**Hand-over after the customer visit: compact quadcopter camera drone**

The customer is a specialist maker that sells through hobby and survey dealers. Its buyers do observation work, pilot training and simple filming. It wants a compact quadcopter with a stabilised camera, 2,000 a year. This is a middle-priced product: it has to look and fly well, but each part must earn its cost.

What they ask for:

- 25 minutes of flight on one charge.
- At most 1.4 kg ready to fly, and at most 660 mm square with the propellers turning.
- Thrust of at least twice its weight, for gusts and quick climbs.
- 4K video at 30 frames a second through a standard M12 lens. The picture must hold steady from 10 degrees above the horizon to straight down while the craft leans up to 12 degrees any way.
- Standing on firm, flat ground, the camera must touch nothing, wherever it points.
- It must survive a flat landing at 10 g.
- Control and video over 1 km in the open.
- Dry weather, 0 to 40 °C.

The dealers already stock chargers for four-cell lithium packs with XT60 plugs, and RP-SMA antennas. Both must fit.

Service matters as much as flight. A pilot changes the battery in the field without tools and a propeller with one pocket tool. It must be impossible to fit a propeller to the wrong motor, because dealers see that mistake often. A dealer must be able to replace a motor or a broken arm with hex keys and no soldering. They also want to offer the craft in several colours without stocking many coloured parts.

The maker assembles, wires and test-flies in house. It buys from the usual local firms: sheet-metal and machine shops, moulders, foundries, platers and painters, printing bureaus, board houses, and stockists of motors, bearings, rubber parts and fasteners.

# The design

## What 25 minutes and 10 g ask for

I set a mass budget of 1,175 g. My first list of the pieces adds up to about 1,265 g, so I size for that: 1.265 × 9.81 = 12.4 N.

- **Hover:** I expect 155 W in all. 155 W × 25/60 h = 65 Wh.
- **Full thrust:** 10 N a rotor, 184 mm out from the arm's root screws, gives 1.84 N·m.
- **Landing at 10 g:** the body without arms, motors and rotors is about 0.685 kg. 0.685 × 98 / 4 = 17 N an arm. The foot stands 169 mm from the root screws, so the root sees 2.8 N·m. This case sizes the joint.
- **Battery at 10 g:** 0.3 kg × 98 = 30 N.

## Propeller size, frame and where the camera hangs

| Choice | Taken | Alternative | Why it loses |
|---|---|---|---|
| Propeller | 270 mm; 58 W ideal hover power; 595 mm square | 200 mm | 58 × 270/200 = 78 W ideal |
| | | 300 mm | 52 W, but 655 mm square; the arm is 21 mm longer and (205/184)³ = 1.4 times as flexible |
| Centre | two 2 mm plates, 14 mm apart | one 2 mm plate | 2.8 N·m bends a 23 mm strip to 6 × 2,800/(23 × 2²) = 183 MPa, before holes |
| Arm | one moulding with motor pad and foot | tube with clamps | three or more pieces an arm, and more for a dealer to stock |
| Camera | under the nose | under the battery | needs feet about 25 mm longer |
| Battery | from below, on straps | under the canopy | screws or a hatch at each change |

Ideal power is T^1.5/√(2ρA) for four discs. Motors stand 230 mm from the centre, which leaves 55 mm between neighbouring discs. The plates turn the landing moment into a push and a pull of 2.8/0.014 = 200 N.

## Rotors: torque, volts and the right hand

The propeller should give 10 N at 7,200 rpm for 0.18 N·m. At 4,000 rpm that scales to 3.1 N and 0.055 N·m, which is the hover.

A 3508 stator with 580 rpm/V gives 0.0165 N·m an ampere. Its 14 A limit allows 0.23 N·m. It is rated at 0.12 N·m continuous, or about 6.7 N of thrust, so full thrust is for bursts.

Two 684 bearings with centres 13.5 mm apart carry the shaft. A clip and shim under the lower one hold the 10 N pull. Magnet torque passes straight from bell to propeller, not through the shaft.

Clockwise rotors have left-hand threads, so drag tightens every nut. Anticlockwise bells have flats 7 mm apart on a 9 mm boss; clockwise ones have 6.4 on 10. Neither propeller fits over the other's boss.

The boss also keeps the nut off a wrong propeller. On a right one the nut grips 6.3 mm of thread, or 7 mm if the washer is forgotten, so the boss stands 7.5 mm high. A 2.8 mm boss would leave the nut about 4 mm of thread on a wrong propeller, which could then be run: it would push down and tip the craft over at take-off, or work loose. The hub is 13.7 mm high and clears the top of the boss by 0.2 mm, so that the nut clamps the hub and not the boss.

## Arms that carry, stand and hide the leads

Each arm is a downward-open channel, 14 mm deep at the root and 12.5 mm near the motor. Diagonal braces stiffen it in twist, and their notches hold the three motor leads. One shape serves all four corners.

I estimate 4.1 N/mm at the motor, so full thrust lifts the tip 10/4.1 = 2.4 mm. Estimated resonances are 29, 45 and 78 Hz, against 67 Hz in a hover. A climb therefore passes 78 Hz, at 4,680 rpm. Balancing to 0.01 g at the tip keeps the force there to 0.00001 × 0.135 × 490² = 0.3 N. How far that shakes the arm depends on its damping, which must be measured; if the picture suffers, the arm's stiffness must change.

## Holding the picture

Two direct-drive gimbal motors turn roll and tilt. Yaw is left to the airframe, which saves a third motor.

- **Tilt:** stops at 40 degrees up and 110 down. The controller keeps 5 degrees off them. That leaves 25 degrees of lean at 10 up, and 15 when looking straight down.
- **Roll:** 30 degrees each way, limited by the controller and not by stops.
- **Torque:** a 30 g camera 5 mm off the tilt axis needs 0.0015 N·m. All that rolls, under 90 g, needs 0.0044 N·m if it lies as far off the roll axis. Each motor is rated at 0.015.

The gimbal stands on four silicone dampers. I expect it to swing at 7 to 40 Hz. At 67 Hz the stiffest of those motions still passes 1/((67/40)² − 1) = 0.55 of the shake.

## Materials and processes

| Pieces | Material | Process, and what it asks |
|---|---|---|
| Arms, nose bracket | PA6-GF30 | injection moulded; draft, slides for side openings |
| Propellers | PA6-GF30 | injection moulded, balanced |
| Canopy | PC-ABS | injection moulded, painted; the only piece that changes with colour |
| Hull | PC-ABS V0 | injection moulded; notch edges lean 3° |
| Camera shell, drum caps | PC-ABS | injection moulded |
| Centre plates | FR4 | drilled, routed; no tooling |
| Damper plate, radio deck | phenolic laminate | drilled, routed |
| Motor bells and bases | aluminium 6061-T6 | turned, milled, anodised |
| Propeller nuts | aluminium 6061-T6 | turned, broached, anodised |
| Motor shafts | stainless 420 | turned, hardened, ground |
| Yoke | aluminium 5052-H32 | laser-cut, bent, anodised |
| Pivot housing | aluminium 6061-T6 | turned, milled, anodised |
| Trunnion | stainless 303 | turned |
| Camera back | aluminium A380 | die-cast, painted; fins carry off the sensor's heat |
| Speed and flight controllers | FR4 | etched, placed, reflowed |

At 8,000 arms a year a mould pays. The plates are flat and need none.

## Power, air and wiring

Four 21700 cells give 14.4 V × 5 Ah = 72 Wh in a 300 g pack. It stands 13 mm out of the belly as its own grip, and two straps hold it. The XT60 socket in the tail is also the main switch.

Hover draws 155/14.4 = 11 A. Full thrust takes about 47 A of the pack's 60 A.

One central speed controller feeds each motor through an MR30 plug inside the arm. A 25 mm fan pulls air from nose and flanks through the video unit's fins. At half its free flow, 2 m³/h, 4 W warms the air by 6 K.

The control and satellite receivers and the compass lie on a deck 20 mm above the power board. A coaxial lead runs to the RP-SMA jack. The leads of the tilt motor and the camera have slack loops, so that they don't hold back the roll. Wound stators, magnet rings, gimbal motors, bearings, radios, camera module, fan and battery are bought.

## Order of building, and of repair

1. Build motors onto arms; press posts into the upper plate.
2. Fit video unit, fan and boards, then arms and lower plate.
3. Hang the finished gimbal from its damper plate.
4. Add hull, battery socket, antenna and canopy.
5. Fit propellers, then the battery, and plug it in last.

The speed controller's outline leaves the upper arm screws free. To change a motor, the dealer takes out the battery, removes the canopy, frees the battery socket and the antenna's lead, and drops the hull. Then the MR30 unplugs, and four screws free the motor.

## Check against the brief

| Target | Verdict |
|---|---|
| 25 minutes | to be tested; 65 of 72 Wh by calculation |
| 1.4 kg | met by estimate: about 1,265 g, 135 g under the limit but 90 g over my own budget; the first craft must be weighed |
| 660 mm square | met, 595 mm |
| Twice its weight | met by calculation: 40/12.4 = 3.2 in bursts, 2.1 continuous |
| 4K at 30 frames, M12 lens | met by the bought module |
| Picture range with 12° of lean | met in angle; steadiness to be tested, and blades in the picture still to be cured (see below) |
| Camera clear of the ground | met: 18 mm level, about 6.5 mm at full roll, less about 0.6 mm of sag. When the gimbal is off, a hand can roll it further, but the yoke meets the nose bracket at about 38 degrees, with about 4 mm left |
| 10 g landing | to be tested |
| 1 km radio reach | to be tested |
| Dry, 0 to 40 °C | cooling to be tested at 40 °C, and flight time at 0 °C, where the pack gives less than 72 Wh; if it falls short, the pack must start warm or grow |
| XT60 and RP-SMA | met at the connectors; charging to be tested with the dealers' chargers. These usually balance the cells through a second plug, which the pack in the model lacks and must get |
| Battery without tools | met |
| Propeller with one tool | met, a 5 mm hex key |
| No wrong propeller | met by calculation: a wrong one can't seat and stands 7.5 mm high. With the 11 mm of hub under the nut that makes 18.5 mm, and the stud ends at 18 mm, so the nut finds no thread, even without its washer |
| Motor or arm without soldering | met, but the hull must come off, and for an arm the lower plate too |
| Several colours | met, by the canopy alone |
| Middle price | not costed; pieces, moulds and assembly have to be priced at 2,000 a year |

Weak spots that stay open:

- In a hard landing the arms alone give 17/4.1 = 4 mm, and the dampers add to it, out of 6.5 mm at full roll. So the camera should be level before touchdown, and the gimbal controller must be set up to see to that.
- The front discs reach ahead of the lens. A blade tip 165 mm ahead, 96 mm aside and 61 mm above it stands only 18 degrees over the horizon, and about 7 with the nose 12 degrees down, so a wide lens aimed 10 up will see it. Before release the lens needs a narrower field, or the gimbal a place further forward.
- Full thrust needs 7,200/580 = 12.4 V before losses, so a nearly empty pack can't give it. Twice the weight needs 9.8 V, before losses too; the pack's voltage under that load must be measured to set when the craft has to land.
- The compass sits close to the power board and needs calibration in place, with a correction for the board's field, which grows with the motors' current. That correction is still to be proven up to full thrust.

design.py (build123d, millimetres) builds the pieces and their assembly, and ends with product, the parts list, where each made piece names the folder of its shop programs. Its other words: bodies: what moves as one, the first standing still; joins: how the copies of a body hold; joints: a tree, each at 0 in the pose drawn; stops: copies that meet at the end of a range; cables: drawn only; order: each copy with the way it comes from, and how far; show: about six seconds of the product at work; in_place: wound, tied or threaded where it sits; yearly: how many are made in a year; spec: the ratings, loads, sizes and flows of such a product; drives: what moves each axis; tools: tool points with their payload; balances: it walks, flies, swims or balances. Part 1 of 3:

FILE: design.py
"""Compact camera quadcopter: four direct-drive rotors on moulded truss arms, and a two-axis camera gimbal under the nose."""

import functools
import math

from build123d import *


# ---------------------------------------------------------------- layout: the nose points to -y, the craft's left is +x
REACH = 230  # centre to motor axis
ARM_ANGLES = (-45, 45, 135, -135)  # front left, rear left, rear right, front right
BLADE_ANGLES = (116, 100, 92, 67)
ROOT_LOW, ROOT_TOP = 62, 76  # the arm roots lie between the two centre plates
PLATE = 2
FLOOR, DECK = ROOT_LOW - PLATE, ROOT_TOP + PLATE
SHELL = 1.5  # wall of the moulded covers
DRAFT, SHUT_OFF = 1, 3  # SHUT_OFF: the lean of a window's edge, where the mould's halves shut on each other
INSIDE_ROUND, RIB_ROUND = 1, 0.5  # in the corners between moulded walls, and at the roots of ribs
M2_CLEAR, M25_CLEAR, M3_CLEAR = 2.4, 2.9, 3.4
KNURL_GRIP = 0.08  # by which a knurl is larger than its hole
INSERT_D, INSERT_LONG, INSERT_DEEP = 4, 4, 6  # M3 heat-set inserts

# ---------------------------------------------------------------- arm: x runs from the craft's centre to the motor
ARM_PLAN = [(33.5, 1.5), (43.5, 11.5), (74, 11.5), (130, 8.7), (188, 8.7), (222, 12)]  # x, half width
ARM_WALL, ARM_DECK, ARM_SWEEP, CHANNEL_SWEEP = 2.6, 1.8, 250, 40
ROOT_START, BEAM_START, BEAM_END, CHANNEL_END = 42, 74, 206, 200
TIP_TOP, BEAM_DEEP = 66, 12.5
PAD_D, PAD_LOW, PAD_TOP, PAD_FLOOR, PAD_RIM, PAD_NUB = 35, 51, 57, 2, 2.2, (5, 5.5)  # the nub at the tip: width, and how far it stands out
BELLY_LINE = [(ARM_PLAN[0][0] - 1, ROOT_TOP - 2.5), (ROOT_START - 1, ROOT_TOP - 2.5), (ROOT_START, ROOT_LOW), (BEAM_START, ROOT_LOW),
              (CHANNEL_END - 7, TIP_TOP + 1 - BEAM_DEEP), (CHANNEL_END - 1, PAD_LOW), (REACH + PAD_D, PAD_LOW)]
BACK_LINE = [(ARM_PLAN[0][0] - 1, ROOT_TOP), (BEAM_START, ROOT_TOP), (BEAM_END, TIP_TOP), (BEAM_END + 3, PAD_TOP), (REACH + PAD_D, PAD_TOP)]
ROOT_PEG, PEG_D, ROOT_PAIR, ROOT_BOSS = (40, 0), 4, (46, 6), 7.2  # locating peg and screw bosses of the root
CELL_FIRST, CELL_PITCH, CELLS, CELL_DEEP, CELL_SKEW, TRUSS_RIB = 68, 15, 9, 1.8, 4.5, 1.4
CELL_RAIL, CELL_HOLE, CELL_HOLE_AT = 2.2, 4, 0.42  # the holes lie at this share of the half width
SIDE_DEEP, SIDE_RAIL, SIDE_FIRST, SIDE_CELLS = 1, 2.4, 83, 14
BRACE, COMB_DEEP, COMB_GAP = 1.6, 2, 5.2  # diagonal braces under the deck, each with a notch that pinches the three leads
LEAD_SLOT, LEAD_SLOT_START = 11.8, 197  # lets the motor's plug through
PLUG_X, PLUG_Z, PLUG_BODY, PLUG_PITCH, PLUG_LONG, PLUG_BACK, PLUG_NOSE = 63, 66.3, (11.1, 5.2), 3.5, 11, 8, 6  # MR30 in the channel
SADDLES, FIRST_COMB = (58, 72.5), (8.8, 5.8)  # two ribs carry it, and the next brace lets its leads straight through
FOOT = [(CHANNEL_END, PAD_LOW + 1, 0), (CHANNEL_END, PAD_LOW - 1, 0), (207, PAD_LOW - 2, 6), (209.5, 0, 3), (219.5, 0, 3), (241, PAD_LOW + 1, 0)]
FOOT_THICK, FOOT_ROUND, FOOT_HOLES = (3.2, 4.2), 1, [(221, 38, 8.5), (218, 23, 7)]  # x, z, d

# ---------------------------------------------------------------- rotor motor: z from the arm's pad
MOUNT_CIRCLE, BASE_VENT, BASE_VENT_CIRCLE = 25, 6, 24  # four M3 on a 25 circle
BASE_D, BASE_HIGH, PILOT_D, PILOT_LOW = 33, 4, 12, -1.5
STATOR_D, STATOR_BORE, STATOR_LOW, STATOR_HIGH, SLOTS, POLES = 35, 12, 6.5, 8, 12, 14
TUBE_TOP, STEP_BORE, GLUE = 16, 7.8, 0.04
BEARING_684 = (4, 9, 4, 5.6)  # bore, outside, width, inner ring
BELL_D, RING_BORE, RING_LOW, RING_TOP, SPIGOT_LOW, BELL_BORE, AIR_GAP = 40, 37.5, 3, 17.3, 15.3, 35.5, 0.25
SEAT_D, SEAT_Z, DRIVE_TOP = 14, 26, 33.5  # the boss is higher than the thread a nut grips without its washer: on a wrong propeller the nut can't reach the stud
CCW, CW = 1, -1  # the hand of a rotor, and of its thread: the propeller's drag tightens the nut
DRIVE = {CCW: (9, 7), CW: (10, 6.4)}  # diameter and flats: a propeller seats only on a bell of its own hand
STUD_D, STUD_THREAD, STUD_TOP = 6, 36, 44  # M6
SHAFT_D, SHAFT_TOP, SHAFT_PRESS, SHAFT_HOLE_TOP = 4, 24, 0.02, 25.5
SHIM, CLIP, CLIP_GROOVE = 0.5, 0.6, 3.2  # DIN 6799 clip
WINDOWS, WINDOW_FROM, WINDOW_TO, SPOKE, WINDOW_CORNER = 6, 9, 17.5, 3, 1.8
CHAMFER = 0.3
RING_PRESS = 0.01  # the bearings' outer rings sit in N7 seats
SEAT_R, TUBE_R = (BEARING_684[1] - RING_PRESS) / 2, (STATOR_BORE - GLUE) / 2
BASE_OUTSIDE = [(PILOT_D / 2 - CHAMFER, PILOT_LOW), (PILOT_D / 2, PILOT_LOW + CHAMFER), (PILOT_D / 2, 0), (BASE_D / 2 - CHAMFER, 0), (BASE_D / 2, CHAMFER),
                (BASE_D / 2, BASE_HIGH - CHAMFER), (BASE_D / 2 - CHAMFER, BASE_HIGH), (7, BASE_HIGH), (7, STATOR_LOW), (TUBE_R, STATOR_LOW),
                (TUBE_R, TUBE_TOP - CHAMFER), (TUBE_R - CHAMFER, TUBE_TOP)]
BASE_INSIDE = [(SEAT_R + CHAMFER, TUBE_TOP), (SEAT_R, TUBE_TOP - CHAMFER), (SEAT_R, TUBE_TOP - BEARING_684[2]), (STEP_BORE / 2, TUBE_TOP - BEARING_684[2]),
               (STEP_BORE / 2, PILOT_LOW + BEARING_684[2]), (SEAT_R, PILOT_LOW + BEARING_684[2]), (SEAT_R, PILOT_LOW + CHAMFER), (SEAT_R + CHAMFER, PILOT_LOW)]
SPIGOT_R = (RING_BORE - GLUE) / 2
BELL_UNDER = [(SPIGOT_R - CHAMFER, SPIGOT_LOW), (SPIGOT_R, SPIGOT_LOW + CHAMFER), (SPIGOT_R, RING_TOP), (BELL_D / 2, RING_TOP)]
BELL_CROWN = [(BELL_D / 2, RING_TOP + 1.2), (BELL_D / 2 - 0.6, RING_TOP + 1.8), (WINDOW_TO + 0.5, RING_TOP + 1.8), (WINDOW_FROM - 1, RING_TOP + 4), (SEAT_D / 2, RING_TOP + 4.6), (SEAT_D / 2, SEAT_Z)]
BELL_OVER = {hand: [*BELL_CROWN, (d / 2, SEAT_Z), (d / 2, DRIVE_TOP - CHAMFER), (d / 2 - CHAMFER, DRIVE_TOP), (STUD_D / 2, DRIVE_TOP), (STUD_D / 2, STUD_TOP - 0.7), (STUD_D / 2 - 0.7, STUD_TOP)]
             for hand, (d, _) in DRIVE.items()}
GROOVE_TOP = PILOT_LOW - SHIM
SHAFT_LOW, COLLAR_D = GROOVE_TOP - 1.5, 5.4
JOURNAL_R, PRESS_R = SHAFT_D / 2, (SHAFT_D + SHAFT_PRESS) / 2
SHAFT = [(JOURNAL_R - CHAMFER, SHAFT_LOW), (JOURNAL_R, SHAFT_LOW + CHAMFER), (JOURNAL_R, GROOVE_TOP - CLIP - 0.05), (CLIP_GROOVE / 2, GROOVE_TOP - CLIP - 0.05),
         (CLIP_GROOVE / 2, GROOVE_TOP), (JOURNAL_R, GROOVE_TOP), (JOURNAL_R, TUBE_TOP), (COLLAR_D / 2, TUBE_TOP), (COLLAR_D / 2, RING_TOP),
         (PRESS_R, RING_TOP), (PRESS_R, SHAFT_TOP - CHAMFER), (PRESS_R - CHAMFER, SHAFT_TOP)]

# ---------------------------------------------------------------- propeller, 270 x 114 pitch, and its nut
PROP_R, BLADES, HUB_D, HUB_HIGH, HUB_BORE, HUB_PLAY = 135, 3, 21.5, 13.7, 6.2, 0.15
BLADE = [(7, 11, 22, 3.6, 4.6), (14, 15.5, 25, 3.1, 5.2), (24, 26, 26, 2.7, 6.8), (36, 32, 24.5, 2.6, 7.7), (50, 30.5, 20, 2.4, 7.6),
         (70, 26.5, 14.5, 2.1, 7.4), (100, 19, 10.3, 1.6, 7.4), (120, 13.5, 8.6, 1.3, 7.6), (136, 8.6, 7.6, 1.1, 7.8)]  # radius, chord, angle, thickness, height
TRAILING_EDGE, CAMBER, TIP_R = 0.5, 0.04, 6.5
HUB_POCKET = (6.6, 8.8, 7.5)  # radii and depth of the coring under the hub
NUT_D, NUT_SKIRT, NUT_HIGH, NUT_CROWN, NUT_THREAD, NUT_KEY, NUT_KEY_DEEP = 16, 7, 12, 9, 9, 5, 3
NUT_SEAT = HUB_HIGH - 2.7  # washer and nut are sunk into the hub
LOCK_WASHER = (6.4, 10, 0.7)  # its cone is 0.9 high and follows the hub as it creeps; drawn pressed flat

# ---------------------------------------------------------------- canopy
RIM = [(0, -102), (9, -101.5), (17.5, -99), (23, -92), (27, -81), (29.5, -72), (33, -65.5), (40, -62), (46.5, -58), (48, -52), (45, -38), (42, -22),
       (41, -5), (41.7, 12), (43, 24), (42.7, 31.5), (39, 39), (32.5, 47.5), (27.5, 57), (23, 66), (16, 73), (8, 75.5), (0, 76)]
WALL_TOP, WALL_PIVOT, WALL_SHRINK = 146, -50, (0.86, 0.88)  # the side wall leans in toward this point of the centre line
# y, height of the spine, x and z of the upper crease, of the lower crease and of the shoulder's bulge, and z of the shoulder at its outer end
CROWN = [(-106, 79, 17.5, 75, 19.5, 70, 27, 66, 58), (-100, 92, 18, 87.5, 20, 80, 27, 76, 64), (-92, 104.5, 18.5, 100.5, 21.5, 87, 29, 83, 69),
         (-76, 117, 21.5, 113, 25, 94.5, 33, 90.5, 76), (-54, 127.5, 24.5, 123.5, 28.5, 102, 38, 97, 84), (-38, 133, 25, 129.5, 30, 107.5, 38.5, 103.5, 88),
         (-20, 137.5, 24.5, 133.5, 30, 112, 38.5, 108.5, 96), (0, 139.5, 22, 136.5, 28, 115.5, 36.5, 111, 99), (20, 140, 18.5, 138, 25, 117, 32, 106, 80),
         (36, 139, 15.5, 137, 22, 118, 28.5, 106, 70), (50, 136, 14, 133.5, 19.5, 118.5, 25, 106, 66), (62, 124, 13, 121, 17.5, 109, 23, 99, 63),
         (72, 104, 12, 101, 16, 92, 22, 84, 60), (80, 82, 11, 79, 15, 72, 21, 67, 56)]
CROWN_HALF, CROWN_FOOT, SHOULDER_BLEND, CREASE_BLEND = 52, 48, 2.5, 1
WELLS, WELL_D = [(40.5, -54, 12), (36, 20, 18)], 8.4  # x, y and the length of the post under it

# ---------------------------------------------------------------- hull and battery bay
HULL_TOP, CHINE, BELLY = ROOT_TOP - 0.2, 57, 44
HULL_RIM = [(0, -61), (12, -61), (22, -61.5), (28, -64), (33, -64), *RIM[7:]]
HULL_BELLY = [(0, -59.5), (10, -59.5), (18, -59.5), (23, -60), (27, -59.5), (31.5, -57.5), (35.5, -54), (37, -48.5), (36, -36.5), (35, -21.5), (34.5, -5),
              (35, 11.5), (36.5, 23.5), (37, 31), (36, 39), (30.5, 47), (26, 56), (21, 63.5), (15, 68.5), (7.5, 70), (0, 70)]
HULL_WELL, LIMITER = 7.4, (4.5, 6.5, 0.5)  # a flanged bush takes each screw's clamping force: body, flange and its thickness
SIDE_VENT_Y, SIDE_VENT = 5, (16, 13)  # the opening in each flank, between the arms
PACK_WIDE, PACK_LONG, PACK_Y, PACK_PAD, CELL_D = 43, 76, 10, (17, 40, 2), 21  # four 21700 cells, two by two; the 3.2 foam is drawn squeezed
PACK_TOP = ROOT_TOP - PACK_PAD[2]
PACK_LOW, PACK_REAR = PACK_TOP - PACK_WIDE, PACK_Y + PACK_LONG / 2  # it stands 13 out of the belly, where a hand grips it
WINDOW, WINDOW_ROUND, BAY = (PACK_WIDE + 1, PACK_LONG + 1.4), 1.5, (PACK_WIDE + 2, PACK_LONG + 8)  # in the lower plate and in the belly
GUIDE_X, GUIDE_THICK = 16, 1.2  # four ribs lead the pack from the one to the other
STRAP_YS, STRAP_WIDE, STRAP_THICK, STRAP_X = (PACK_Y - 14, PACK_Y + 14), 15, 1.2, 12.5
OUTLET, OUTLET_PITCH, OUTLETS = (2.6, 19), 4.2, 6  # slots under the fan
SOCKET_Z, SOCKET_WALL, SOCKET_BODY, SOCKET_FLANGE, SOCKET_SCREWS, POLE_PITCH = 51.5, (70, 72), (16, 8.4), (28, 7, 3.5), 22, 7.2  # XT60, in the tail
SOCKET_NOSE, SOCKET_BACK, SOCKET_CUP, PLUG_GRIP, PANEL_TOP = 5, 7, 3.5, 9, 58
JACK_Z, JACK_WALL, JACK_THREAD, JACK_LONG, JACK_HOLE, JACK_FLATS = 65, (73.5, 76.5), 6.35, 11.5, 6.6, 8  # RP-SMA, 1/4-36
ELBOW_Y, WHIP_LONG, WHIP_LEAN = 96, 126, 14.5
COUPLING, COLLAR, COUPLING_LIP = 5.5, 1.2, 2  # the whip's nut: thread engaged, the collar that it clamps on the jack's end, and its lip

# ---------------------------------------------------------------- plates and electronics
UPPER_OUTLINE = [(14, -99, 6), (19.5, -90, 20), (25, -70, 14), (31.5, -63.5, 14), (46.4, -56.5, 6), (42.3, -37, 60), (38.2, -5, 120), (41.6, 30, 14), (23, 57, 8)]  # x, y, radius
LOWER_OUTLINE = [(33, -44, 8), (41.3, -34, 10), (37.5, -5, 120), (40.7, 31, 10), (29.3, 47, 30), (24, 58, 6)]
DAMPER_OUTLINE, DAMPER_NOTCH = [(15.5, -94.5, 4), (19, -63.5, 4)], (11, 18)
RADIO_OUTLINE = [(25.7, -25.7, 3.2), (25.7, -19.5, 3), (15, -13, 5), (15, 13, 5), (25.7, 19.5, 3), (25.7, 25.7, 3.2)]
BOARD, POST_D, POST_KNURL, POST_BODY = 1.6, 4.2, 4.28, 5.5  # press-in standoffs: hole, knurled shank and body
STACK, BOARD_POST, SPACER, DECK_SPACER, GROMMET, GROMMET_HOLE, SLEEVE_D = 45, 6, 10, 6, 4.4, 5.5, 4
ESC_Z = ROOT_TOP + BOARD_POST
FC_Z = ESC_Z + BOARD + SPACER + (GROMMET - BOARD) / 2
RADIO_Z = ESC_Z + BOARD + SPACER + GROMMET + DECK_SPACER
BOARD_WIDE, BOARD_CORNER, INLET_TAB, INLET_Y = 56, 3, (44, 14), 37  # the battery's inlet lies on a tab that leaves the arms' screws free
PHASE_X, PHASE_YS, PHASE_SLOT = 25, (3, 8.5, 14), 6.5
HARNESS_X, GIMBAL_PLUG_X, VIDEO_PLUG_X = 7, -3.2, -10.5  # along the front edge of both boards
BATTERY_WIRE, PHASE_WIRE = 3, 1.6  # plated holes
VIDEO_Y, VIDEO_HOLES, VIDEO_WIDE, VIDEO_THICK, VIDEO_POST, VIDEO_FINS = -45, 20, 26, 3, 12, 9
FAN_WIDE, FAN_HIGH, FAN_BORE, FAN_HUB, FAN_WINDOW, FAN_LEAD_X = 25, 10, 22.6, 14, 19, 18  # it hangs under the plate and draws air down through the video unit's fins
GIMBAL_UNIT, GIMBAL_UNIT_Y, GPS_Y, RECEIVER_Y = (16, 20), -84, -7, 17

# ---------------------------------------------------------------- gimbal
GIMBAL_Y, GIMBAL_Z = -98, 30
TILT_STOPS, ROLL_RANGE = (-40, 110), 30  # positive tilt looks down
DRUM_D, DRUM_LONG, STATOR_SCREWS, ROTOR_SCREWS, DRUM_BORE, ROTOR_PILOT = 22, 9, 9, 11, 4, 5.2
CAMERA_WIDE, CAMERA_HIGH, CAMERA_FRONT, CAMERA_REAR, CAMERA_CORNER, BACK_THICK = 28, 24, -12, 10, 4.5, 2.5
HOOD_WIDE, HOOD_HIGH, HOOD_FRONT, HOOD_CORNER, LENS_HOLE, LENS_RING = 25, 20, -19, 6, 9, 12
SENSOR_Y, SENSOR_THICK, SENSOR_SCREWS, SENSOR_CHIP, HEAT_PAD = 6, 1.2, [(8, -6.5), (-8, 6.5)], (9, 1.2), 0.8  # the pad is 1 thick and drawn squeezed
FINS, FIN_PITCH, FIN_SIZE = 3, 3.2, (22, 1.5, 3.5)  # on the camera's back
YOKE_THICK, YOKE_BEND, YOKE_HIGH, YOKE_DEEP = 2, 2, 14, 20
YOKE_HALF = CAMERA_WIDE / 2 + DRUM_LONG
CAP_HIGH, CAP_RECESS = 3.5, 14
TIE_X, TIE_Y, TIE_ROOM = 17, GIMBAL_Y + YOKE_DEEP + YOKE_THICK / 2, 2.4
BEARING_686 = (6, 13, 5, 8.2)
PIVOT_GAP, PIVOT_SLOT, TRUNNION_BORE, TRUNNION_FLANGE, LINER_BORE = 0.5, 3, 4.4, (17, 0.5), 3.4
CAMERA_WALL, DRUM_SEAT, TRUNNION_KNURL = 1.7, 17.6, 15.3
CAMERA_ROOM, TRUNNION_SEAT = CAMERA_WIDE / 2 - CAMERA_WALL, TRUNNION_KNURL - KNURL_GRIP
LUG_R, LUG_WIDE, LUG_ARC, LUG_HIGH = 10, 2, 12, 3.3  # a lug on the shell runs in a track round the right drum, whose ends stop the tilt
TRACK_R, TRACK_WIDE, TRACK_DEEP = 10.3, 3, 2.8
LEG_Y, LEG_THICK = GIMBAL_Y + YOKE_DEEP + YOKE_THICK + DRUM_LONG, 3
NOSE_TOP, NOSE_LOW, NOSE_WIDE, NOSE_WALL = ROOT_TOP - 2, 51.5, 40, 1.8
NOSE_SIDE = [(-98, NOSE_TOP), (-96.5, 62), (-86, NOSE_LOW), (LEG_Y + LEG_THICK, NOSE_LOW), (LEG_Y + LEG_THICK + 0.4, NOSE_TOP)]  # y, z
CHEEK, CHEEK_X = [(-96, 71.5), (-94.5, 61), (-85, 52.5), (-74, 55), (-72.5, 71.5)], 28
CHEEK_SLOTS, CHEEK_SLOT_Z, CHEEK_HOLE, NOSE_VENTS, NOSE_VENT_Z = (-89.5, -84, -78.5), 65, (-82.5, 57), (-11, 0, 11), 66
DAMPERS, DAMPER_NECK, DAMPER_GAP, DAMPER_D, DAMPER_WALL = [(11.5, -89.5), (14, -68)], 4, 8, 10, 0.6  # the gimbal swings on them at 7 to 40 Hz, under the rotors' 67
HANGER, HANGER_D, HANGER_HOLE, NOSE_CABLE = (11, -78.5), 6, 10, (3.5, -70)
NOSE_OPENINGS = [(-68, 14, 9), (-88, 10, 12)]  # y, width and length: the gimbal's leads and the air from the nose come up through the plate
DAMPER_Z = DECK + DAMPER_GAP

UP, DOWN = (Align.CENTER, Align.CENTER, Align.MIN), (Align.CENTER, Align.CENTER, Align.MAX)
SIDE_VIEW = Plane(origin=(0, 0, 0), x_dir=(0, 1, 0), z_dir=(1, 0, 0))


def faired(rows, count):
    """Rows at even steps of their first size, on smooth curves through the given rows."""
    steps = [b[0] - a[0] for a, b in zip(rows, rows[1:])]
    rates = [[(v - u) / h for u, v in zip(a, b)] for a, b, h in zip(rows, rows[1:], steps)]
    slopes = [rates[0], *([(p * k + q * h) / (h + k) for p, q in zip(a, b)] for a, b, h, k in zip(rates, rates[1:], steps, steps[1:])), rates[-1]]
    out = []
    for i in range(count):
        s, k = i * sum(steps) / (count - 1), 0
        while k < len(steps) - 1 and s > steps[k]:
            s, k = s - steps[k], k + 1
        t, h = s / steps[k], steps[k]
        out.append([(1 + 2 * t) * (1 - t) ** 2 * a + t * (1 - t) ** 2 * h * p + t * t * (3 - 2 * t) * b + t * t * (t - 1) * h * q
                    for a, b, p, q in zip(rows[k], rows[k + 1], slopes[k], slopes[k + 1])])
    return out


def along(line, x):
    """The height of a broken line at x."""
    (x0, z0), (x1, z1) = next(pair for pair in zip(line, line[1:]) if x <= pair[1][0])
    return z0 + (z1 - z0) * (x - x0) / (x1 - x0)


def both_sides(half):
    """Places on the +x side, followed by their mirror images."""
    return [*half, *((-p[0], *p[1:]) for p in reversed(half) if p[0])]


def square(pitch, y=0):
    return both_sides([(pitch / 2, y - pitch / 2), (pitch / 2, y + pitch / 2)])


def on_arms(*spots):
    """Where places on the arm lie in the craft, arm by arm."""
    return [tuple(Vector(spot).rotate(Axis.Z, angle))[:2] for angle in ARM_ANGLES for spot in spots]


def rounded(corners):
    """A face inside corners (x, y, radius)."""
    with BuildSketch(mode=Mode.PRIVATE) as sketch:
        Polygon(*(c[:2] for c in corners), align=None)
        for x, y, radius in corners:
            if radius:
                fillet(sketch.vertices().sort_by_distance((x, y, 0))[0], radius)
    return sketch.face()


def contour(half, z, inset=0.0, pace=None):
    """A level face inside a smooth, symmetric outline; outlines that are lofted together share one pace."""
    points, marks = [Vector(x, y, z) for x, y in both_sides(half)], [Vector(p) for p in both_sides(pace or half)]
    run = [sum((marks[(i + 1) % len(marks)] - marks[i]).length for i in range(k)) for k in range(len(marks) + 1)]
    curve = Edge.make_spline(points, periodic=True, parameters=run)
    inward = [Vector(0, 0, 1).cross(curve.tangent_at(p)) for p in points]
    return Face(Wire([Edge.make_spline([p + n * inset for p, n in zip(points, inward)], periodic=True, parameters=run)]))


def turned(profile):
    """A solid of revolution about z from its half section (r, z)."""
    with BuildPart(mode=Mode.PRIVATE) as body:
        with BuildSketch(Plane.XZ):
            Polygon(*profile, align=None)
        revolve(axis=Axis.Z)
    return body.part


ROOT_PAIRS = [(ROOT_PAIR[0], side * ROOT_PAIR[1]) for side in (1, -1)]
ARM_SCREWS = on_arms(*ROOT_PAIRS)  # the same places in both plates
HULL_SCREWS = [(x, y) for x, y in ARM_SCREWS if abs(x) < abs(y)]


# ================================================================ arm
def arm_prism(inset=0.0):
    """The arm's plan, or what lies so far inside it, drawn up with draft."""
    with BuildPart(mode=Mode.PRIVATE) as prism:
        with BuildSketch(Plane.XY.offset(PAD_LOW - bool(inset))) as plan:
            side = [(x, w, r) for (x, w), r in zip(ARM_PLAN, (0, 0, 0, ARM_SWEEP, ARM_SWEEP, 0))]
            if inset:
                side = [(ARM_PLAN[0][0] - 3, ARM_PLAN[1][1] - inset, 0), *((x, w - inset, CHANNEL_SWEEP if x == BEAM_START else r) for x, w, r in side[2:])]
            add(rounded([*((x, -w, r) for x, w, r in side), *reversed(side)]))
            if not inset:
                with Locations((REACH, 0)):
                    Circle(PAD_D / 2)
                fillet(plan.vertices().filter_by_position(Axis.X, BEAM_END, REACH), 10)
                with Locations((REACH + PAD_D / 2, 0)):
                    SlotOverall(2 * PAD_NUB[1], PAD_NUB[0])
        extrude(amount=ROOT_TOP - PAD_LOW + 2, taper=DRAFT)
    return prism.part


def arm_profile(points):
    """A side view of the arm, drawn right across it."""
    with BuildPart(mode=Mode.PRIVATE) as slab:
        with BuildSketch(Plane.XZ):
            Polygon(*points, align=None)
        extrude(amount=PAD_D, both=True)
    return slab.part


def arm_channel(margin=0.0):
    """The room under the deck, in which the leads run."""
    roof = CELL_DEEP + ARM_DECK - margin
    start, foot = BELLY_LINE[0][0] - 1, CHANNEL_END - 0.2
    end = foot - (along(BACK_LINE, foot) - roof - PAD_LOW + 1) * math.tan(math.radians(SHUT_OFF))
    with BuildPart(mode=Mode.PRIVATE) as channel:
        add(arm_prism(ARM_WALL - margin))
        add(arm_profile([(start, PAD_LOW - 1), (foot, PAD_LOW - 1), (end, along(BACK_LINE, end) - roof), (BEAM_START, ROOT_TOP - roof),
                         (PLUG_X - PLUG_BACK, ROOT_TOP - roof), (PLUG_X - PLUG_BACK - 3, BELLY_LINE[0][1] + margin), (start, BELLY_LINE[0][1] + margin)]), mode=Mode.INTERSECT)
        if not margin:
            roof_edges = [edge for face in channel.faces() if face.normal_at().Z > 0.5 for edge in face.edges()]
            fillet([edge for edge in roof_edges if abs(edge.center().Y) > 1], INSIDE_ROUND)
    return channel.part


def arm_brace(x, side, gap, deep):
    """One diagonal from wall to wall, which passes between the two holes at x."""
    ends = [Vector(x + way * CELL_PITCH / 2, way * side * (along(ARM_PLAN, x + way * CELL_PITCH / 2) - ARM_WALL)) for way in (-1, 1)]
    span, low = ends[1] - ends[0], along(BELLY_LINE, ends[1].X + 1) - 0.1
    slant = math.atan2(abs(span.Y), span.X)
    notch = (gap + BRACE * math.cos(slant)) / math.sin(slant)
    with BuildPart(mode=Mode.PRIVATE) as brace:
        foot = Plane((ends[0] + ends[1]) / 2 + (0, 0, low), span, (0, 0, 1))
        with BuildSketch(Plane(foot.origin, foot.y_dir, span)):
            Polygon(*both_sides([(BRACE / 2, 0), (BRACE / 2 + (ROOT_TOP - low) * math.tan(math.radians(DRAFT / 2)), ROOT_TOP - low)]), align=None)
        extrude(amount=span.length / 2 + 0.9, both=True)
        deck = [(at, along(BACK_LINE[1:], at) - CELL_DEEP - ARM_DECK) for at in (x - CELL_PITCH, x + CELL_PITCH)]  # its root is rounded into the deck
        add(arm_profile([*deck, *((at, ROOT_TOP + 1) for at, _ in reversed(deck))]))
        fillet(brace.edges(Select.NEW).sort_by(SortBy.LENGTH)[-2:], RIB_ROUND)
        with BuildSketch(foot):
            Rectangle(notch + 0.2, 4 * BRACE)
        extrude(amount=along(BELLY_LINE, x) + deep - low, taper=DRAFT, mode=Mode.SUBTRACT)
    return brace.part


@functools.cache
def make_arm():
    stations = [CELL_FIRST + k * CELL_PITCH for k in range(CELLS)]
    with BuildPart() as arm:
        add(arm_prism())
        add(arm_profile([*BELLY_LINE, *reversed(BACK_LINE)]), mode=Mode.INTERSECT)

        with BuildPart(mode=Mode.SUBTRACT):  # the channel, less its bosses and the braces that make it stiff in twist
            add(arm_channel())
            with BuildSketch(Plane.XY.offset(ROOT_LOW - 1)):
                for x, y in ROOT_PAIRS:
                    with Locations((x, y + math.copysign(ROOT_BOSS / 2, y))):
                        SlotCenterToCenter(ROOT_BOSS, ROOT_BOSS, rotation=90)
            extrude(amount=ROOT_TOP - ROOT_LOW + 1, taper=-DRAFT / 2, mode=Mode.SUBTRACT)
            for k, x in enumerate(stations[1:]):
                add(arm_brace(x, (-1) ** k, *((COMB_GAP, COMB_DEEP) if k else FIRST_COMB)), mode=Mode.SUBTRACT)
            with BuildPart(mode=Mode.SUBTRACT):
                with BuildSketch(Plane.XY.offset(ROOT_LOW + 1)):
                    with Locations(*((x, 0) for x in SADDLES)):
                        Rectangle(BRACE, PAD_D)
                extrude(amount=ROOT_TOP - ROOT_LOW, taper=-DRAFT / 2)
                with BuildSketch(Plane.XY.offset(PLUG_Z + PLUG_BODY[1] / 2)):
                    Rectangle(REACH, PLUG_BODY[0] + 0.1)
                extrude(amount=ROOT_LOW - ROOT_TOP, taper=-DRAFT, mode=Mode.SUBTRACT)
        with Locations((*ROOT_PEG, ROOT_TOP)):
            Cylinder(PEG_D / 2 - 0.05, PLATE - 0.2, align=UP)
        chamfer(arm.edges().sort_by(Axis.Z)[-1], CHAMFER)
        with Locations(*((*spot, ROOT_TOP) for spot in ROOT_PAIRS)):
            Cylinder(INSERT_D / 2, INSERT_DEEP, align=DOWN, mode=Mode.SUBTRACT)
        with Locations(*((*spot, ROOT_LOW) for spot in ROOT_PAIRS)):
            Cylinder(INSERT_D / 2, INSERT_DEEP, align=UP, mode=Mode.SUBTRACT)

        with BuildPart(mode=Mode.SUBTRACT):  # herringbone cells in the back
            with BuildSketch(Plane.XY.offset(PAD_TOP)):
                for x in stations:
                    for side in (1, -1):
                        first, last = x - (CELL_PITCH - TRUSS_RIB) / 2, x + (CELL_PITCH - TRUSS_RIB) / 2
                        inner = [(end - CELL_SKEW / 2, side * TRUSS_RIB / 2, 0.8) for end in (first, last)]
                        outer = [(end + CELL_SKEW / 2, side * (along(ARM_PLAN, end) - CELL_RAIL), 0.8) for end in (last, first)]
                        add(rounded([*inner, *outer][::side]))
            extrude(amount=ROOT_TOP - PAD_TOP)
            add(arm_profile([*((x, z - CELL_DEEP) for x, z in BACK_LINE[:3]), (BEAM_END, ROOT_TOP + 1), (BACK_LINE[0][0], ROOT_TOP + 1)]), mode=Mode.INTERSECT)
        with Locations(*((x, side * CELL_HOLE_AT * along(ARM_PLAN, x), along(BACK_LINE, x) - CELL_DEEP) for x in stations for side in (1, -1))):
            Cylinder(CELL_HOLE / 2, 2 * (ARM_DECK + INSIDE_ROUND), mode=Mode.SUBTRACT)

        with BuildPart(mode=Mode.SUBTRACT):  # zigzag truss in both flanks
            with BuildSketch(Plane.XZ):
                for k in range(SIDE_CELLS):
                    x, half = SIDE_FIRST + k * CELL_PITCH / 2, CELL_PITCH / 2 - 1.3
                    rails = [lambda at: along(BELLY_LINE, at) + SIDE_RAIL, lambda at: along(BACK_LINE, at) - SIDE_RAIL][::(-1) ** k]
                    add(rounded([(x - half, rails[0](x - half), 0.6), (x + half, rails[0](x + half), 0.6), (x, rails[1](x), 0.6)][::(-1) ** k]))
            extrude(amount=PAD_D / 2, both=True)
            add(arm_prism(SIDE_DEEP), mode=Mode.SUBTRACT)

        with BuildSketch(Plane.XY.offset(PAD_LOW + PAD_FLOOR)):  # the pad is cored out round its four bosses and the pilot ring
            with Locations((REACH, 0)):
                Circle(PAD_D / 2 - PAD_RIM)
            with Locations((BEAM_END + 3.5, 0)):
                Rectangle(10, 15, align=(Align.MIN, Align.CENTER))
            with Locations((LEAD_SLOT_START, 0)):
                Rectangle(BEAM_END + 5 - LEAD_SLOT_START, LEAD_SLOT, align=(Align.MIN, Align.CENTER))
            with Locations((REACH, 0)):
                with PolarLocations(MOUNT_CIRCLE / 2 + 3, 4, 45):
                    SlotCenterToCenter(6, 6.6, mode=Mode.SUBTRACT)
                Circle(PILOT_D / 2 + 1.7, mode=Mode.SUBTRACT)
                Circle(PILOT_D / 2 + 0.1)
        for floor in list(arm.pending_faces):
            extrude(floor, amount=TIP_TOP - PAD_LOW, dir=(0, 0, 1), taper=-DRAFT / 2, mode=Mode.SUBTRACT)
        with Locations((REACH, 0, PAD_LOW)):
            with PolarLocations(MOUNT_CIRCLE / 2, 4, 45):
                Cylinder(M3_CLEAR / 2, PAD_TOP - PAD_LOW, align=UP, mode=Mode.SUBTRACT)
            with PolarLocations(BASE_VENT_CIRCLE / 2 - 0.5, 2, 90):
                Cylinder(2.5, PAD_FLOOR, align=UP, mode=Mode.SUBTRACT)

        with BuildPart() as foot:  # the pierced foot, with rounded edges
            with BuildSketch(Plane.XZ):
                add(rounded(FOOT))
                for x, z, d in FOOT_HOLES:
                    with Locations((x, z)):
                        Circle(d / 2, mode=Mode.SUBTRACT)
            extrude(amount=FOOT_THICK[1], both=True)
            with BuildSketch(SIDE_VIEW):
                Polygon(*both_sides([(FOOT_THICK[0] / 2, -1), (FOOT_THICK[1] / 2, FOOT[0][1])]), align=None)
            extrude(amount=REACH + PAD_D, mode=Mode.INTERSECT)
            fillet(foot.edges().group_by(Axis.Z)[0].filter_by(Axis.X), FOOT_ROUND)
    return arm.part


# ================================================================ rotor motor
def make_motor_base():
    with BuildPart() as base:
        add(turned([*BASE_OUTSIDE, *BASE_INSIDE]))
        with PolarLocations(MOUNT_CIRCLE / 2, 4, 45):
            Cylinder(3 / 2, BASE_HIGH, align=UP, mode=Mode.SUBTRACT)
        with PolarLocations(BASE_VENT_CIRCLE / 2, 4):  # vents; the leads leave through the inner one
            Cylinder(BASE_VENT / 2, BASE_HIGH, align=UP, mode=Mode.SUBTRACT)
    return base.part


def bell_window():
    """One window between two spokes, about +x."""
    with BuildSketch(mode=Mode.PRIVATE) as window:
        Circle(WINDOW_TO)
        Circle(WINDOW_FROM, mode=Mode.SUBTRACT)
        with PolarLocations(BELL_D / 4, WINDOWS, 180 / WINDOWS):
            Rectangle(BELL_D / 2, SPOKE, mode=Mode.SUBTRACT)
    face = window.faces().sort_by(Axis.X)[-1]
    return face.fillet_2d(WINDOW_CORNER, face.vertices())


def make_motor_bell(hand=CCW):
    point, (drive, flats) = 1.9 * math.tan(math.radians(20)), DRIVE[hand]
    hollow = [(0, STUD_TOP), (0, SHAFT_HOLE_TOP + point), (1.9, SHAFT_HOLE_TOP), (1.9, SHAFT_HOLE_TOP - 0.7), (SHAFT_D / 2, SHAFT_HOLE_TOP - 0.7), (SHAFT_D / 2, RING_TOP + CHAMFER),
              (SHAFT_D / 2 + CHAMFER, RING_TOP), (BELL_BORE / 2, RING_TOP), (BELL_BORE / 2, SPIGOT_LOW)]
    with BuildPart() as bell:
        add(turned([*BELL_UNDER, *BELL_OVER[hand], *hollow]))
        with BuildSketch(Plane.XY.offset(RING_TOP)):
            with PolarLocations(0, WINDOWS):
                add(bell_window())
        extrude(amount=SEAT_Z - RING_TOP, mode=Mode.SUBTRACT)
        with Locations((0, 0, SEAT_Z)), GridLocations(1, flats + drive, 1, 2):  # two flats drive the propeller
            Box(drive, drive, DRIVE_TOP - SEAT_Z, align=UP, mode=Mode.SUBTRACT)
    return bell.part


def make_left_hand_bell():
    return make_motor_bell(CW)


def make_motor_shaft():
    with BuildPart() as shaft:
        add(turned([(0, SHAFT_LOW), *SHAFT, (0, SHAFT_TOP)]))
    return shaft.part


def make_stator():
    with BuildPart() as stator:
        with BuildSketch(Plane.XY.offset(STATOR_LOW)):
            Circle(STATOR_D / 2)
            Circle(STATOR_D / 2 - 1.2, mode=Mode.SUBTRACT)
            with PolarLocations(STATOR_D / 2, SLOTS, 180 / SLOTS):
                Rectangle(4, 1.8, mode=Mode.SUBTRACT)
            with PolarLocations(12, SLOTS):
                Rectangle(9.4, 2.6)
            Circle(8)
            Circle(STATOR_BORE / 2, mode=Mode.SUBTRACT)
        extrude(amount=STATOR_HIGH)
    return stator.part


def make_winding():
    head = 1.9
    with BuildPart(mode=Mode.PRIVATE) as coil:
        for r, wide in ((9, 4.2), (15.6, 7.4)):
            with BuildSketch(Plane.YZ.offset(r)):
                with Locations((0, STATOR_LOW + STATOR_HIGH / 2)):
                    RectangleRounded(wide, STATOR_HIGH + 2 * head, 1.9)
        loft()
        with Locations((12, 0, STATOR_LOW)):
            Box(10, 2.6, STATOR_HIGH, align=UP, mode=Mode.SUBTRACT)
    with BuildPart() as winding:
        add(turned([(8.2, STATOR_LOW - 1.2), (9.5, STATOR_LOW - 1.2), (9.5, STATOR_LOW - 0.2), (8.2, STATOR_LOW - 0.2)]))
        with PolarLocations(0, SLOTS):
            add(coil.part)
    return winding.part


def make_magnet_ring():
    with BuildPart() as ring:
        with BuildSketch(Plane.XY.offset(STATOR_LOW - 0.6)):
            Circle(RING_BORE / 2 + 0.2)
            Circle(STATOR_D / 2 + AIR_GAP, mode=Mode.SUBTRACT)
            with PolarLocations(STATOR_D / 2, POLES):
                Rectangle(6, 1.6, mode=Mode.SUBTRACT)
        extrude(amount=STATOR_HIGH + 1.2)
        add(turned([(RING_BORE / 2, RING_LOW), (BELL_D / 2 - CHAMFER, RING_LOW), (BELL_D / 2, RING_LOW + CHAMFER), (BELL_D / 2, RING_TOP), (RING_BORE / 2, RING_TOP)]))
    return ring.part


# ================================================================ propeller
def camber_line(row, lift=0.0):
    """Control points of a blade section's mean line, from its round leading edge; lift 1 gives its back, -1 its face."""
    r, chord, angle, thick, z = row
    c, s = chord * math.cos(math.radians(angle)), chord * math.sin(math.radians(angle))
    return [Vector(r, c * (0.5 - u), z + s * (0.5 - u) + chord * CAMBER * bow + lift * full / 2)
            for u, bow, full in ((0, 0, 0), (0.01, 0.1, 1.1 * thick), (0.25, 1.4, 1.2 * thick), (0.6, 1.3, thick), (1, 0, TRAILING_EDGE))]


@functools.cache
def make_blade():
    with BuildPart(mode=Mode.PRIVATE) as blade:
        sections = []
        for row in faired(BLADE, 20):
            back, face = camber_line(row, 1), camber_line(row, -1)
            sections.append(Face(Wire([Edge.make_bezier(*back), Edge.make_line(back[-1], face[-1]), Edge.make_bezier(*face[::-1])])))
        loft(sections)
        with BuildSketch():  # the rounded tip
            with Locations((PROP_R - TIP_R / 2, 0)):
                Rectangle(TIP_R, 4 * TIP_R, align=(Align.MIN, Align.CENTER))
            with Locations((PROP_R - TIP_R, 0)):
                Circle(TIP_R, mode=Mode.SUBTRACT)
        extrude(amount=2 * HUB_HIGH, mode=Mode.SUBTRACT)
    return blade.part


def propeller(hand):
    """Each is balanced after moulding, to 0.01 g at the tip, by scraping under its heavy blade."""
    drive, flats = DRIVE[hand]
    with BuildPart() as rotor:
        Cone(HUB_D / 2, HUB_D / 2 - HUB_HIGH * math.tan(math.radians(DRAFT)), HUB_HIGH, rotation=(0, 0, 60), align=UP)
        fillet(rotor.edges().sort_by(Axis.Z)[-1], 0.8)
        with PolarLocations(0, BLADES):
            add(make_blade())
        with BuildSketch():  # the seat for the bell's flats
            Circle(drive / 2 + HUB_PLAY)
            Rectangle(HUB_D, flats + HUB_PLAY, mode=Mode.INTERSECT)
        extrude(amount=DRIVE_TOP - SEAT_Z + 0.2, mode=Mode.SUBTRACT)
        Cylinder(HUB_BORE / 2, HUB_HIGH, align=UP, mode=Mode.SUBTRACT)
        with Locations((0, 0, NUT_SEAT)):
            Cone(NUT_D / 2 + 0.3, NUT_D / 2 + 0.4, HUB_HIGH, align=UP, mode=Mode.SUBTRACT)
        with BuildSketch():
            Circle(HUB_POCKET[1])
            Circle(HUB_POCKET[0], mode=Mode.SUBTRACT)
            with PolarLocations(HUB_D / 4, BLADES):
                Rectangle(HUB_D / 2, 2.4, mode=Mode.SUBTRACT)
        extrude(amount=HUB_POCKET[2], taper=DRAFT, mode=Mode.SUBTRACT)
        if hand == CW:
            mirror(about=Plane.XZ, mode=Mode.REPLACE)
    return rotor.part


def make_propeller_ccw():
    return propeller(CCW)


def make_propeller_cw():
    return propeller(CW)


NUT_DOME = ((NUT_D - NUT_CROWN) ** 2 / 4 + (NUT_HIGH - NUT_SKIRT) ** 2) / (NUT_D - NUT_CROWN)  # radius that leaves the skirt without a kink


def make_propeller_nut():
    with BuildPart() as nut:
        with BuildSketch(Plane.XZ):
            with BuildLine():
                Polyline((NUT_CROWN / 2, NUT_HIGH), (NUT_KEY / 2, NUT_HIGH), (NUT_KEY / 2, NUT_THREAD), (STUD_D / 2, NUT_THREAD), (STUD_D / 2, CHAMFER),
                         (STUD_D / 2 + CHAMFER, 0), (NUT_D / 2 - CHAMFER, 0), (NUT_D / 2, CHAMFER), (NUT_D / 2, NUT_SKIRT))
                RadiusArc((NUT_D / 2, NUT_SKIRT), (NUT_CROWN / 2, NUT_HIGH), -NUT_DOME)
            make_face()
        revolve(axis=Axis.Z)
        with BuildSketch(Plane.XY.offset(NUT_HIGH)):
            RegularPolygon(NUT_KEY / 2 + 0.03, 6, major_radius=False)
        extrude(amount=-NUT_KEY_DEEP, mode=Mode.SUBTRACT)
    return nut.part


def make_left_hand_nut():
    return make_propeller_nut()

# ================================================================ canopy and hull
@functools.cache
def canopy_body(wall=0.0):
    """The crown, lofted from nose to tail, inside the leaning side wall; with wall, the room so far inside it."""
    net = [[Vector(0, r[0], 2 * r[1] - r[3]), *(Vector(r[k], r[0], r[k + 1]) for k in (2, 4, 6)), Vector(CROWN_HALF, r[0], r[8])] for r in faired(CROWN, 32)]
    other, sections = lambda p: Vector(-p.X, p.Y, p.Z), []
    for k, points in enumerate(net):
        legs = []
        for i in range(4):
            way = (points[i + 1] - points[i]).normalized()
            inward = Vector(way.Z, 0, -way.X)
            run = sum((net[min(k + 1, len(net) - 1)][j] - net[max(k - 1, 0)][j] for j in (i, i + 1)), Vector())
            legs.append((inward, wall * math.hypot(1, run.dot(inward) / run.Y)))
        shifts = [Vector(0, 0, legs[0][1] / legs[0][0].Z), *((m + n) * ((a + b) / 2 / (1 + m.dot(n))) for (m, a), (n, b) in zip(legs, legs[1:])), legs[-1][0] * legs[-1][1]]
        peak, crease, flank, bulge, skirt = (p + s for p, s in zip(points, shifts))
        foot = Vector(skirt.X, skirt.Y, CROWN_FOOT)
        above, below = (flank + (p - flank).normalized() * CREASE_BLEND for p in (crease, bulge))
        half = [(crease, above), (above, flank, below), (below, bulge, skirt), (skirt, foot)]
        curves = [(other(crease), peak, crease), *half, (foot, other(foot)), *([other(p) for p in reversed(c)] for c in reversed(half))]
        sections.append(Face(Wire([Edge.make_bezier(*c) if len(c) > 2 else Edge.make_line(*c) for c in curves])))
    top = [(x * WALL_SHRINK[0], WALL_PIVOT + (y - WALL_PIVOT) * WALL_SHRINK[1]) for x, y in RIM]
    with BuildPart(mode=Mode.PRIVATE) as body:
        loft([contour(RIM, ROOT_TOP - wall / 10, wall), contour(top, WALL_TOP, wall, RIM)], ruled=True)
        loft(sections, mode=Mode.INTERSECT)
        side = max(body.faces().filter_by(GeomType.PLANE, reverse=True), key=lambda f: f.bounding_box().size.X)
        shoulder = [e for e in side.edges() if e.bounding_box().min.Z > ROOT_TOP + 1]
        if not wall:
            fillet(shoulder, SHOULDER_BLEND)
        elif wall == SHELL:  # the upper creases are crisp outside; inside they and the shoulders are round
            fillet([*shoulder, *body.edges().sort_by(lambda e: e.bounding_box().max.Z)[-2:]], INSIDE_ROUND)
    return body.part


@functools.cache
def make_canopy():
    wells = [(x, y, ROOT_TOP + post) for x, y, post in both_sides(WELLS)]
    with BuildPart() as canopy:
        add(canopy_body())
        with BuildPart(mode=Mode.SUBTRACT):  # the room, less the walls of the screw wells
            add(canopy_body(SHELL))
            for x, y, z in wells:
                with BuildSketch(Plane.XY.offset(z)):
                    with Locations((x, y)):
                        RectangleRounded(WELL_D + 2 * SHELL, WELL_D + 2 * SHELL, WELL_D / 2 + 1)
                    with Locations((x + math.copysign(5, x), y - 3 * (y < 0))):
                        Rectangle(10, WELL_D + (6 if y < 0 else 0))
                extrude(amount=22, taper=-DRAFT, mode=Mode.SUBTRACT)
        with Locations(*((x, y, z + SHELL) for x, y, z in wells)):
            Cone(WELL_D / 2, WELL_D / 2 + 0.4, 26, align=UP, mode=Mode.SUBTRACT)
            Cylinder(M3_CLEAR / 2, SHELL, align=DOWN, mode=Mode.SUBTRACT)
    return canopy.part


@functools.cache
def hull_body(wall=0.0):
    """The tub under the canopy's rim; with wall, the room so far inside it."""
    rise = wall / (CHINE + wall / 4 - BELLY)  # the floor's share of the way up to the chine
    floor = [(x + (u - x) * rise, y + (v - y) * rise) for (x, y), (u, v) in zip(HULL_BELLY, HULL_RIM)]
    with BuildPart(mode=Mode.PRIVATE) as body:
        loft([contour(floor, BELLY + wall, 1.12 * wall * (1 - rise) + (0.7 + wall) * rise, HULL_RIM), contour(HULL_RIM, CHINE + wall / 4, 0.7 + wall),
              contour(HULL_RIM, HULL_TOP + wall / 10, 0.3 + wall)], ruled=True)
        if wall == SHELL:
            fillet(body.faces().sort_by(Axis.Z)[0].edges(), INSIDE_ROUND)
    return body.part


def tail_panel(wall=0.0):
    """The flat seat of the battery's socket; with wall, the room behind it."""
    face = SOCKET_WALL[0] + SOCKET_FLANGE[1] / 2 * math.tan(math.radians(DRAFT / 2)) if wall else SOCKET_WALL[1]
    low, top = BELLY + 1 + wall, PANEL_TOP + wall
    with BuildPart(mode=Mode.PRIVATE) as panel:
        with BuildSketch(Plane.XY.offset(top)):
            with Locations((0, face + (top - SOCKET_Z) * math.tan(math.radians(DRAFT / 2)) * bool(wall))):
                RectangleRounded(SOCKET_FLANGE[0] + 6 - 2 * wall, 16, 2.5 - wall, align=(Align.CENTER, Align.MAX))
        extrude(amount=low - top, taper=DRAFT / 2 * bool(wall))
    return panel.part


def bay_funnel():
    """The opening in the belly, and the slopes of the ribs that lead the pack to the lower plate's window."""
    top = FLOOR - 0.3
    narrow = BAY[0] - 2 * (top - BELLY) * math.tan(math.radians(SHUT_OFF))
    with BuildPart(mode=Mode.PRIVATE) as funnel:
        for wide, long, z in ((*BAY, BELLY), (narrow, WINDOW[1], top)):
            with BuildSketch(Plane.XY.offset(z)):
                with Locations((0, PACK_Y)):
                    RectangleRounded(wide, long, 2)
        loft(ruled=True)
    return funnel.part


def strap_ways(wide):
    """Room for both straps beside the pack, in an opening so wide."""
    with BuildSketch(mode=Mode.PRIVATE) as ways:
        with Locations(*((0, y) for y in STRAP_YS)):
            RectangleRounded(wide + 2 * STRAP_THICK + 0.4, STRAP_WIDE + 2, 1.2)
    return ways.sketch


def side_vents():
    """What the opening in each flank takes out of the wall."""
    with BuildPart(mode=Mode.PRIVATE) as vents:
        with BuildSketch(SIDE_VIEW):
            long, deep = SIDE_VENT
            add(rounded([(SIDE_VENT_Y + side * (long / 2 + flare), z, r) for side, flare, z, r in ((-1, 1.5, ROOT_TOP, 0), (-1, 0, ROOT_TOP - deep, 3), (1, 0, ROOT_TOP - deep, 3), (1, 1.5, ROOT_TOP, 0))]))
        extrude(amount=CROWN_HALF, both=True)
    return vents.part


@functools.cache
def make_hull():
    guide_low, guide_top = BELLY + SHELL / 2, FLOOR - 0.5
    with BuildPart() as hull:
        add(hull_body())
        with Locations((0, SOCKET_WALL[1], PANEL_TOP)):
            Box(2 * CROWN_HALF, 10, PANEL_TOP, align=(Align.CENTER, Align.MIN, Align.MAX), mode=Mode.SUBTRACT)
        add(tail_panel())
        with BuildPart(mode=Mode.SUBTRACT):  # the room, less screw wells, the pack's guides and the seat of the antenna jack
            add(hull_body(SHELL))
            with Locations((0, SOCKET_WALL[0] - 0.5, PANEL_TOP + SHELL)):
                Box(2 * CROWN_HALF, 10, PANEL_TOP, align=(Align.CENTER, Align.MIN, Align.MAX), mode=Mode.SUBTRACT)
            add(tail_panel(SHELL))
            with Locations(*((x, y, FLOOR) for x, y in HULL_SCREWS)):
                Cone(HULL_WELL / 2 + SHELL + 0.25, HULL_WELL / 2 + SHELL, FLOOR - BELLY, align=DOWN, mode=Mode.SUBTRACT)
            for x, end in ((side * GUIDE_X, end) for side in (1, -1) for end in (1, -1)):
                with BuildSketch(Plane.XY.offset(guide_top)):
                    with Locations((x, PACK_Y + end * BAY[1] / 2)):
                        Rectangle(GUIDE_THICK, BAY[1] - WINDOW[1] + 1)
                extrude(amount=guide_low - guide_top, taper=-DRAFT / 2, mode=Mode.SUBTRACT)
            with BuildSketch(Plane.XY.offset(JACK_Z + 6)):
                with Locations((0, JACK_WALL[0] + (6 + JACK_FLATS / 2) * math.tan(math.radians(DRAFT / 2)))):
                    Rectangle(12, 6, align=(Align.CENTER, Align.MIN))
            extrude(amount=PANEL_TOP - JACK_Z - 6, taper=-DRAFT / 2, mode=Mode.SUBTRACT)
            with BuildSketch(Plane.XY.offset(JACK_Z + 4)):  # two ribs keep the jack, and so the whip, from turning
                with Locations((0, JACK_WALL[0] + 1)), GridLocations(JACK_FLATS + 1.7, 1, 2, 1):
                    Rectangle(1.2, 6)
            extrude(amount=PANEL_TOP - JACK_Z - 4, taper=-DRAFT / 2, mode=Mode.SUBTRACT)
        with Locations(*((x, y, FLOOR - SHELL) for x, y in HULL_SCREWS)):
            Cone(HULL_WELL / 2 + 0.25, HULL_WELL / 2, FLOOR - BELLY, align=DOWN, mode=Mode.SUBTRACT)
            Cylinder((LIMITER[0] - KNURL_GRIP) / 2, SHELL, align=UP, mode=Mode.SUBTRACT)
        add(bay_funnel(), mode=Mode.SUBTRACT)
        with BuildSketch(Plane.XY.offset(BELLY)):
            add(strap_ways(BAY[0]))
            with Locations((0, VIDEO_Y - 1.5)), GridLocations(OUTLET_PITCH, 1, OUTLETS, 1):  # the cooling air leaves here
                SlotOverall(OUTLET[1], OUTLET[0], rotation=90)
        extrude(amount=SHELL + 0.2, mode=Mode.SUBTRACT)
        add(side_vents(), mode=Mode.SUBTRACT)
        for angle in ARM_ANGLES:  # a notch for each arm; its flanks lean for the mould
            with BuildSketch(Plane.XY.offset(ROOT_LOW - 0.2).rotated((0, 0, angle))):
                with Locations((ROOT_START + 20, 0)):
                    Rectangle(40, 2 * ARM_PLAN[1][1])
            extrude(amount=ROOT_TOP - ROOT_LOW + 1, taper=-SHUT_OFF, mode=Mode.SUBTRACT)
        with BuildSketch(Plane.XZ.offset(-JACK_WALL[1])):
            with Locations((0, JACK_Z)):
                Circle(5.5)
        extrude(amount=2.2)
        with Locations(Plane.XZ.offset(-JACK_WALL[1]) * Pos(0, JACK_Z)):
            Cylinder(JACK_HOLE / 2, 4, align=UP, mode=Mode.SUBTRACT)
        add(socket_holes(), mode=Mode.SUBTRACT)
    return hull.part


def socket_holes():
    """The panel cut-out of the XT60 socket and its two screws."""
    with BuildPart(mode=Mode.PRIVATE) as holes:
        with BuildSketch(Plane.XZ.offset(-SOCKET_WALL[1])):
            with Locations((0, SOCKET_Z)):
                RectangleRounded(SOCKET_BODY[0] + 0.4, SOCKET_BODY[1] + 0.4, 2.2)
                with GridLocations(SOCKET_SCREWS, 1, 2, 1):
                    Circle(M25_CLEAR / 2)
        extrude(amount=SOCKET_WALL[1] - SOCKET_WALL[0] + 0.3)
    return holes.part


# ================================================================ plates
def make_upper_plate():
    with BuildPart() as plate:
        with BuildSketch():
            add(rounded(both_sides(UPPER_OUTLINE)))
            with Locations(*ARM_SCREWS):
                Circle(M3_CLEAR / 2, mode=Mode.SUBTRACT)
            with Locations(*on_arms(ROOT_PEG)):
                Circle(PEG_D / 2, mode=Mode.SUBTRACT)
            with Locations(*(p[:2] for p in both_sides(WELLS)), *square(STACK), *square(VIDEO_HOLES, VIDEO_Y)):
                Circle(POST_D / 2, mode=Mode.SUBTRACT)
            with Locations(*both_sides(DAMPERS)):
                Circle(DAMPER_NECK / 2, mode=Mode.SUBTRACT)
            with Locations(*both_sides([HANGER])):
                Circle(HANGER_HOLE / 2, mode=Mode.SUBTRACT)
            for y, wide, long in NOSE_OPENINGS:
                with Locations((0, y)):
                    RectangleRounded(wide, long, 4, mode=Mode.SUBTRACT)
            with Locations((0, VIDEO_Y)):  # the fan's inlet, between the video unit's posts
                RectangleRounded(FAN_WINDOW, FAN_WINDOW, 4, rotation=45, mode=Mode.SUBTRACT)
            with Locations((FAN_LEAD_X, VIDEO_Y)):
                Circle(2.5, mode=Mode.SUBTRACT)
            with GridLocations(2 * PHASE_X, 1, 2, 1):  # the motor leads pass with their sockets on
                SlotCenterToCenter(2 * PHASE_YS[-1], PHASE_SLOT, rotation=90, mode=Mode.SUBTRACT)
            with Locations(*both_sides([(STRAP_X + 1.5, y) for y in STRAP_YS])):
                SlotCenterToCenter(STRAP_WIDE, 3, rotation=90, mode=Mode.SUBTRACT)
        extrude(amount=PLATE)
    return plate.part


def make_lower_plate():
    with BuildPart() as plate:
        with BuildSketch():
            add(rounded(both_sides(LOWER_OUTLINE)))
            with Locations(*ARM_SCREWS):
                Circle(M3_CLEAR / 2, mode=Mode.SUBTRACT)
            with Locations((0, PACK_Y)):  # the pack passes through
                RectangleRounded(*WINDOW, WINDOW_ROUND, mode=Mode.SUBTRACT)
            add(strap_ways(WINDOW[0]), mode=Mode.SUBTRACT)
        extrude(amount=PLATE)
    return plate.part


def make_damper_plate():
    with BuildPart() as plate:
        with BuildSketch():
            add(rounded(both_sides(DAMPER_OUTLINE)))
            with Locations((0, DAMPER_OUTLINE[-1][1])):  # the gimbal's leads come up here
                RectangleRounded(*DAMPER_NOTCH, 2, mode=Mode.SUBTRACT)
            with Locations(*both_sides(DAMPERS)):
                Circle(DAMPER_NECK / 2, mode=Mode.SUBTRACT)
            with Locations(*both_sides([HANGER])):
                Circle(3.2 / 2, mode=Mode.SUBTRACT)
        extrude(amount=PLATE)
    return plate.part


def make_radio_deck():
    with BuildPart() as deck:
        with BuildSketch():
            add(rounded(both_sides(RADIO_OUTLINE)))
            with Locations(*square(STACK)):
                Circle(M3_CLEAR / 2, mode=Mode.SUBTRACT)
        extrude(amount=PLATE)
    return deck.part


# ================================================================ circuit boards
ESC_OUTLINE = both_sides([(BOARD_WIDE / 2, -BOARD_WIDE / 2, BOARD_CORNER), (BOARD_WIDE / 2, BOARD_WIDE / 2, BOARD_CORNER),
                          (INLET_TAB[0] / 2, BOARD_WIDE / 2, 2), (INLET_TAB[0] / 2, BOARD_WIDE / 2 + INLET_TAB[1], BOARD_CORNER)])


def make_speed_controller():
    with BuildPart() as board:
        with BuildSketch():
            add(rounded(ESC_OUTLINE))
            with Locations(*square(STACK)):
                Circle(3.2 / 2, mode=Mode.SUBTRACT)
            with Locations(*both_sides([(POLE_PITCH / 2, INLET_Y)])):
                Circle(BATTERY_WIRE / 2, mode=Mode.SUBTRACT)
            with Locations(*both_sides([(PHASE_X, end * y) for y in PHASE_YS for end in (1, -1)])):
                Circle(PHASE_WIRE / 2, mode=Mode.SUBTRACT)
        extrude(amount=BOARD)
    return board.part


def make_flight_controller():
    with BuildPart() as board:
        with BuildSketch():
            RectangleRounded(BOARD_WIDE, BOARD_WIDE, BOARD_CORNER)
            with Locations(*square(STACK)):
                Circle(GROMMET_HOLE / 2, mode=Mode.SUBTRACT)
        extrude(amount=BOARD)
    return board.part


# ================================================================ gimbal
def nose_body(wall=0.0):
    """The middle of the nose bracket; with wall, the room so far inside it."""
    side = rounded([(y, z + (z == NOSE_TOP) * wall * 2, 0 if z == NOSE_TOP else r) for (y, z), r in zip(NOSE_SIDE, (0, 10, 8, 0, 0))])
    with BuildPart(mode=Mode.PRIVATE) as body:
        with BuildSketch(SIDE_VIEW):
            add(side)
            if wall:
                offset(amount=-wall, kind=Kind.INTERSECTION)
        extrude(amount=NOSE_WIDE, both=True)
        with BuildSketch(Plane.XY.offset(NOSE_TOP + wall)):
            add(rounded(both_sides([(NOSE_WIDE / 2 - wall, NOSE_SIDE[0][0] - 0.5 + wall, 7 - wall), (NOSE_WIDE / 2 - wall, LEG_Y + 10, 0)])))
        extrude(amount=NOSE_LOW - NOSE_TOP - 3, taper=DRAFT, mode=Mode.INTERSECT)
    return body.part
